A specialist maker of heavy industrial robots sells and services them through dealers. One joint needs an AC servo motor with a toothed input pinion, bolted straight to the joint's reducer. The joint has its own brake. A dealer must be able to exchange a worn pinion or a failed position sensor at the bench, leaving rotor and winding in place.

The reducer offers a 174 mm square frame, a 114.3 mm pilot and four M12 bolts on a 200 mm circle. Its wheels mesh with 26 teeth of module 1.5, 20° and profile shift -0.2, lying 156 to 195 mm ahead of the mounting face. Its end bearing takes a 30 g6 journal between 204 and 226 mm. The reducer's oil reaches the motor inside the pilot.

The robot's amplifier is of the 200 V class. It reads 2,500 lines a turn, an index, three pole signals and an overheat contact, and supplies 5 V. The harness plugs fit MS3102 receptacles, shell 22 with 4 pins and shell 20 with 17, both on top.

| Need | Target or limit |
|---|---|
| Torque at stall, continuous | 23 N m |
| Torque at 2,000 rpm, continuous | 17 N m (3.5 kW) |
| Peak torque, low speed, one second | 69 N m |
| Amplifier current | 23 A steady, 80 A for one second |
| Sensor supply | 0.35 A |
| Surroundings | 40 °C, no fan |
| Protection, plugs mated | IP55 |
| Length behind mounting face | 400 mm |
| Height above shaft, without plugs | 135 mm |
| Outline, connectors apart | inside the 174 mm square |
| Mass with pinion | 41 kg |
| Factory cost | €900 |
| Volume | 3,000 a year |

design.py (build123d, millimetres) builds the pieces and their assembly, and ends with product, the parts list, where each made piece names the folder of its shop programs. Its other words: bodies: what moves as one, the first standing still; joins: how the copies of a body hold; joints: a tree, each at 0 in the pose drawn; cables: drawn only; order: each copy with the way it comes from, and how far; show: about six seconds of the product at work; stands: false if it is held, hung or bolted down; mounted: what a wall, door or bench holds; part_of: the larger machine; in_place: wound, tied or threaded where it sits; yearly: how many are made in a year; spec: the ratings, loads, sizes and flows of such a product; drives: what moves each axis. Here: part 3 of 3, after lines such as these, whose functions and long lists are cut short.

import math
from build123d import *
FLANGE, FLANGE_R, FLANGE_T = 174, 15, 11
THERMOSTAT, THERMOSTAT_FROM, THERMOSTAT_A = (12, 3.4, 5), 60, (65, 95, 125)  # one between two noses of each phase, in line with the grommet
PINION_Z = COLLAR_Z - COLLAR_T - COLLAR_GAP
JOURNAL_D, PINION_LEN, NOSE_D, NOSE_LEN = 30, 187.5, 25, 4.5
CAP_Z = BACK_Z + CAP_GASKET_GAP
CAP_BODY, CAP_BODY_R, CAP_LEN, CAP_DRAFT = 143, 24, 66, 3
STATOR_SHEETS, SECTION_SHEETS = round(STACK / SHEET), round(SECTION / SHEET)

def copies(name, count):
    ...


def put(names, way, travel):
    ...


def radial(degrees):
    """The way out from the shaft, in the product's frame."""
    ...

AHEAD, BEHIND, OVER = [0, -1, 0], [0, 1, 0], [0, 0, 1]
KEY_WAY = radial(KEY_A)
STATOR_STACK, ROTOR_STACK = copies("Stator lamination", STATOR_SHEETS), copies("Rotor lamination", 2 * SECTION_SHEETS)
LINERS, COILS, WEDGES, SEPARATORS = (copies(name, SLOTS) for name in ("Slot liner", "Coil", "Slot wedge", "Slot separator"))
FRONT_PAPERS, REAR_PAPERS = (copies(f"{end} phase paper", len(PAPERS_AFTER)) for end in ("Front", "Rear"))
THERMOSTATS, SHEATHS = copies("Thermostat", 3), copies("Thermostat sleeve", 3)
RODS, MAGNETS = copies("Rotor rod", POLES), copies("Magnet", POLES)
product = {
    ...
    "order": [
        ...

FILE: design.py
        # on a mandrel, in packs that are each turned a quarter so that the strip's wedge cancels; a sheet more or less brings the pressed stack within 0.25
        *[put(sheet, BEHIND, 10) for sheet in STATOR_STACK],
        put("Stator plate-2", BEHIND, 10),
        put(copies("Tie bar", 4), BEHIND, 170),
        {"put": copies("Weld seam", 4), "in_place": "poured"},  # laid by the torch
        # the welded core is turned from its bore: both spigots, and the joint faces to 160 +-0.05
        put("Dowel-1", AHEAD, 10), put("Dowel-2", BEHIND, 10),
        put(LINERS, BEHIND, 165),
        *[{"put": [coil], "in_place": "wound"} for coil in COILS],  # wound on forms and drawn in through the slot mouths
        # as each slot fills, its separator is fed in between the two coil sides, and its wedge under the tooth tips
        {"put": SEPARATORS + WEDGES, "in_place": "threaded"},
        {"put": copies("Layer tape", 2), "in_place": "wound"},
        {"put": FRONT_PAPERS + REAR_PAPERS, "in_place": "threaded"},  # tucked in between the loose end turns, before these are formed
        put(SHEATHS, BEHIND, 10), *[put(thermostat, radial(turn + 180), 22) for thermostat, turn in zip(THERMOSTATS, THERMOSTAT_A)],
        {"put": copies("Binding", 2), "in_place": "wound"},
        {"group": "rear end", "steps": [put("Rear bracket-1", BEHIND, 10), put("Lead bush-1", OVER, 15), put("Earth lug-1", AHEAD, 80),
                                        put("Earth washer-1", AHEAD, 80), put("Earth screw-1", AHEAD, 85)]},
        put("@rear end", BEHIND, 40), put(copies("Rear screw", 4), BEHIND, 100),
        # the leads are led up through the bush by way of the empty opening, and their contacts click into the receptacle
        put("Power gasket-1", OVER, 10), put("Connector block-1", OVER, 10), put("Power gasket-2", OVER, 10),
        put("Power receptacle-1", OVER, 15), put(copies("Power screw", 4), OVER, 30),
        # the rotor's sheets are counted out on a peg in two stacks, which slide over the standing rods
        {"group": "front stack", "steps": [put(sheet, BEHIND, 10) for sheet in ROTOR_STACK[:SECTION_SHEETS]]},
        {"group": "rear stack", "steps": [put(sheet, BEHIND, 10) for sheet in ROTOR_STACK[SECTION_SHEETS:]]},
        {"group": "pole pack", "steps": [
            put("Rotor plate-1", BEHIND, 10), put(RODS, BEHIND, 15),
            put("@front stack", BEHIND, 170), put("Middle disc-1", BEHIND, 95), put("@rear stack", BEHIND, 95),
            put(MAGNETS, BEHIND, 165), put("Closing plate-1", BEHIND, 20)]},
        {"group": "front end", "steps": [put("Front bracket-1", AHEAD, 10), put(["Front bearing inner-1", "Front bearing outer-1"], BEHIND, 45),
                                         put("Keeper-1", BEHIND, 25), put(copies("Keeper screw", 4), BEHIND, 30)]},
        {"group": "rotor", "steps": [
            # the pack goes on at 180 C, straight from curing its class H resin
            put("Shaft-1", BEHIND, 10), put("Rotor key-1", KEY_WAY, 12), put("@pole pack", BEHIND, 250),
            # the rotor is balanced on its bearing seats, in the planes of both plates, to G2.5: 70 g mm in each
            put("Balance screw-1", AHEAD, 15), put("Balance screw-2", BEHIND, 15),
            put(["Rear bearing inner-1", "Rear bearing outer-1"], BEHIND, 30),
            # a sleeve through the bracket's bore presses on the inner ring
            put("@front end", AHEAD, 135), put("Snap ring-1", AHEAD, 95)]},
        # on a guide through the rear opening, which holds the magnets off the bore
        put("@rotor", AHEAD, 275), put(copies("Front screw", 4), AHEAD, 75),
        {"group": "holder", "steps": [put("Bearing holder-1", BEHIND, 10), put("Wave washer-1", AHEAD, 30)]},
        put("@holder", BEHIND, 35), put(copies("Holder screw", 4), BEHIND, 20),
        put("Grommet-1", BEHIND, 15), put("Shaft seal-1", AHEAD, 90),
        {"group": "board", "steps": [put("Encoder board-1", BEHIND, 10), put("Photodiode array-1", AHEAD, 10),
                                     put(["Signal plug-1", "Thermostat plug-1"], BEHIND, 10)]},
        {"group": "spindle", "steps": [
            put("Encoder shaft-1", BEHIND, 10), put(["Encoder bearing inner-1", "Encoder bearing outer-1"], BEHIND, 32),
            put("Bearing spacer-1", BEHIND, 25), put(["Encoder bearing inner-2", "Encoder bearing outer-2"], BEHIND, 20)]},
        {"group": "encoder", "steps": [
            put("Encoder housing-1", BEHIND, 10), put(copies("Board pin", 2), BEHIND, 10), put("Preload spring-1", BEHIND, 35),
            put("@spindle", BEHIND, 40), put("Bore ring-1", BEHIND, 15), put("Emitter-1", BEHIND, 12),
            put("Disc hub-1", BEHIND, 15), put("Code disc-1", BEHIND, 10), put("@board", BEHIND, 10),
            put("Encoder cover-1", BEHIND, 15), put(copies("Cover screw", 3), BEHIND, 18), put("O-ring-1", AHEAD, 10),
            put("Coupling-1", AHEAD, 15)]},
        # the coupling is greased, and its free tang turned in line with the shaft's slot; with direct current holding the rotor, the housing is then trimmed
        put("@encoder", BEHIND, 15), put(copies("Encoder screw", 4), BEHIND, 55),
        {"group": "cap", "steps": [put("Cap-1", BEHIND, 10), put(copies("Insert", 4), OVER, 10), put(copies("Limiter", 4), BEHIND, 70),
                                   put("Feedback gasket-1", OVER, 10), put("Feedback receptacle-1", OVER, 15), put(copies("Feedback screw", 4), OVER, 30)]},
        put("Cap gasket-1", BEHIND, 50), put("@cap", BEHIND, 50), put(copies("Cap screw", 4), BEHIND, 75),
        put("Rating plate-1", OVER, 10), put(copies("Plate rivet", 4), OVER, 10), put("Label-1", OVER, 10),
        put("Key-1", KEY_WAY, 10),
        {"group": "pinion", "steps": [put("Pinion-1", AHEAD, 10), put("Collar-1", BEHIND, 35),
                                      put(copies("Draw washer", 4), BEHIND, 10), put(copies("Lock washer", 4), BEHIND, 10),
                                      put(copies("Draw screw", 4), BEHIND, 35)]},
        # the draw screws, only started so far, are then tightened to 10 N m by a flat offset nut runner, while a hook spanner holds the notches
        put("@pinion", AHEAD, 65), put("Set screw-1", KEY_WAY, 20),
    ],
    "show": [{"move": {"shaft": 90}, "seconds": 1}, {"move": {"shaft": 810}, "seconds": 2.5}, {"move": {"shaft": 0}, "seconds": 2.5}],
    "stands": False,
    "mounted": ["Front bracket-1"],
    "part_of": "robot joint reducer",
    "spec": {
        "grams": 34000 + 2500,  # the bare motor, and an estimate for pinion and collar
        "size": [FLANGE, PINION_LEN - PINION_Z + CAP_Z + CAP_LEN, None],
        "volts": 150,
        "watts": 3500,
        "ip": 55,  # with both plugs mated
        "mates": [["Front bracket-1", "PCD 200"]],
        "loads": [{"joint": "shaft", "newton_metres": 69}],
    },
}
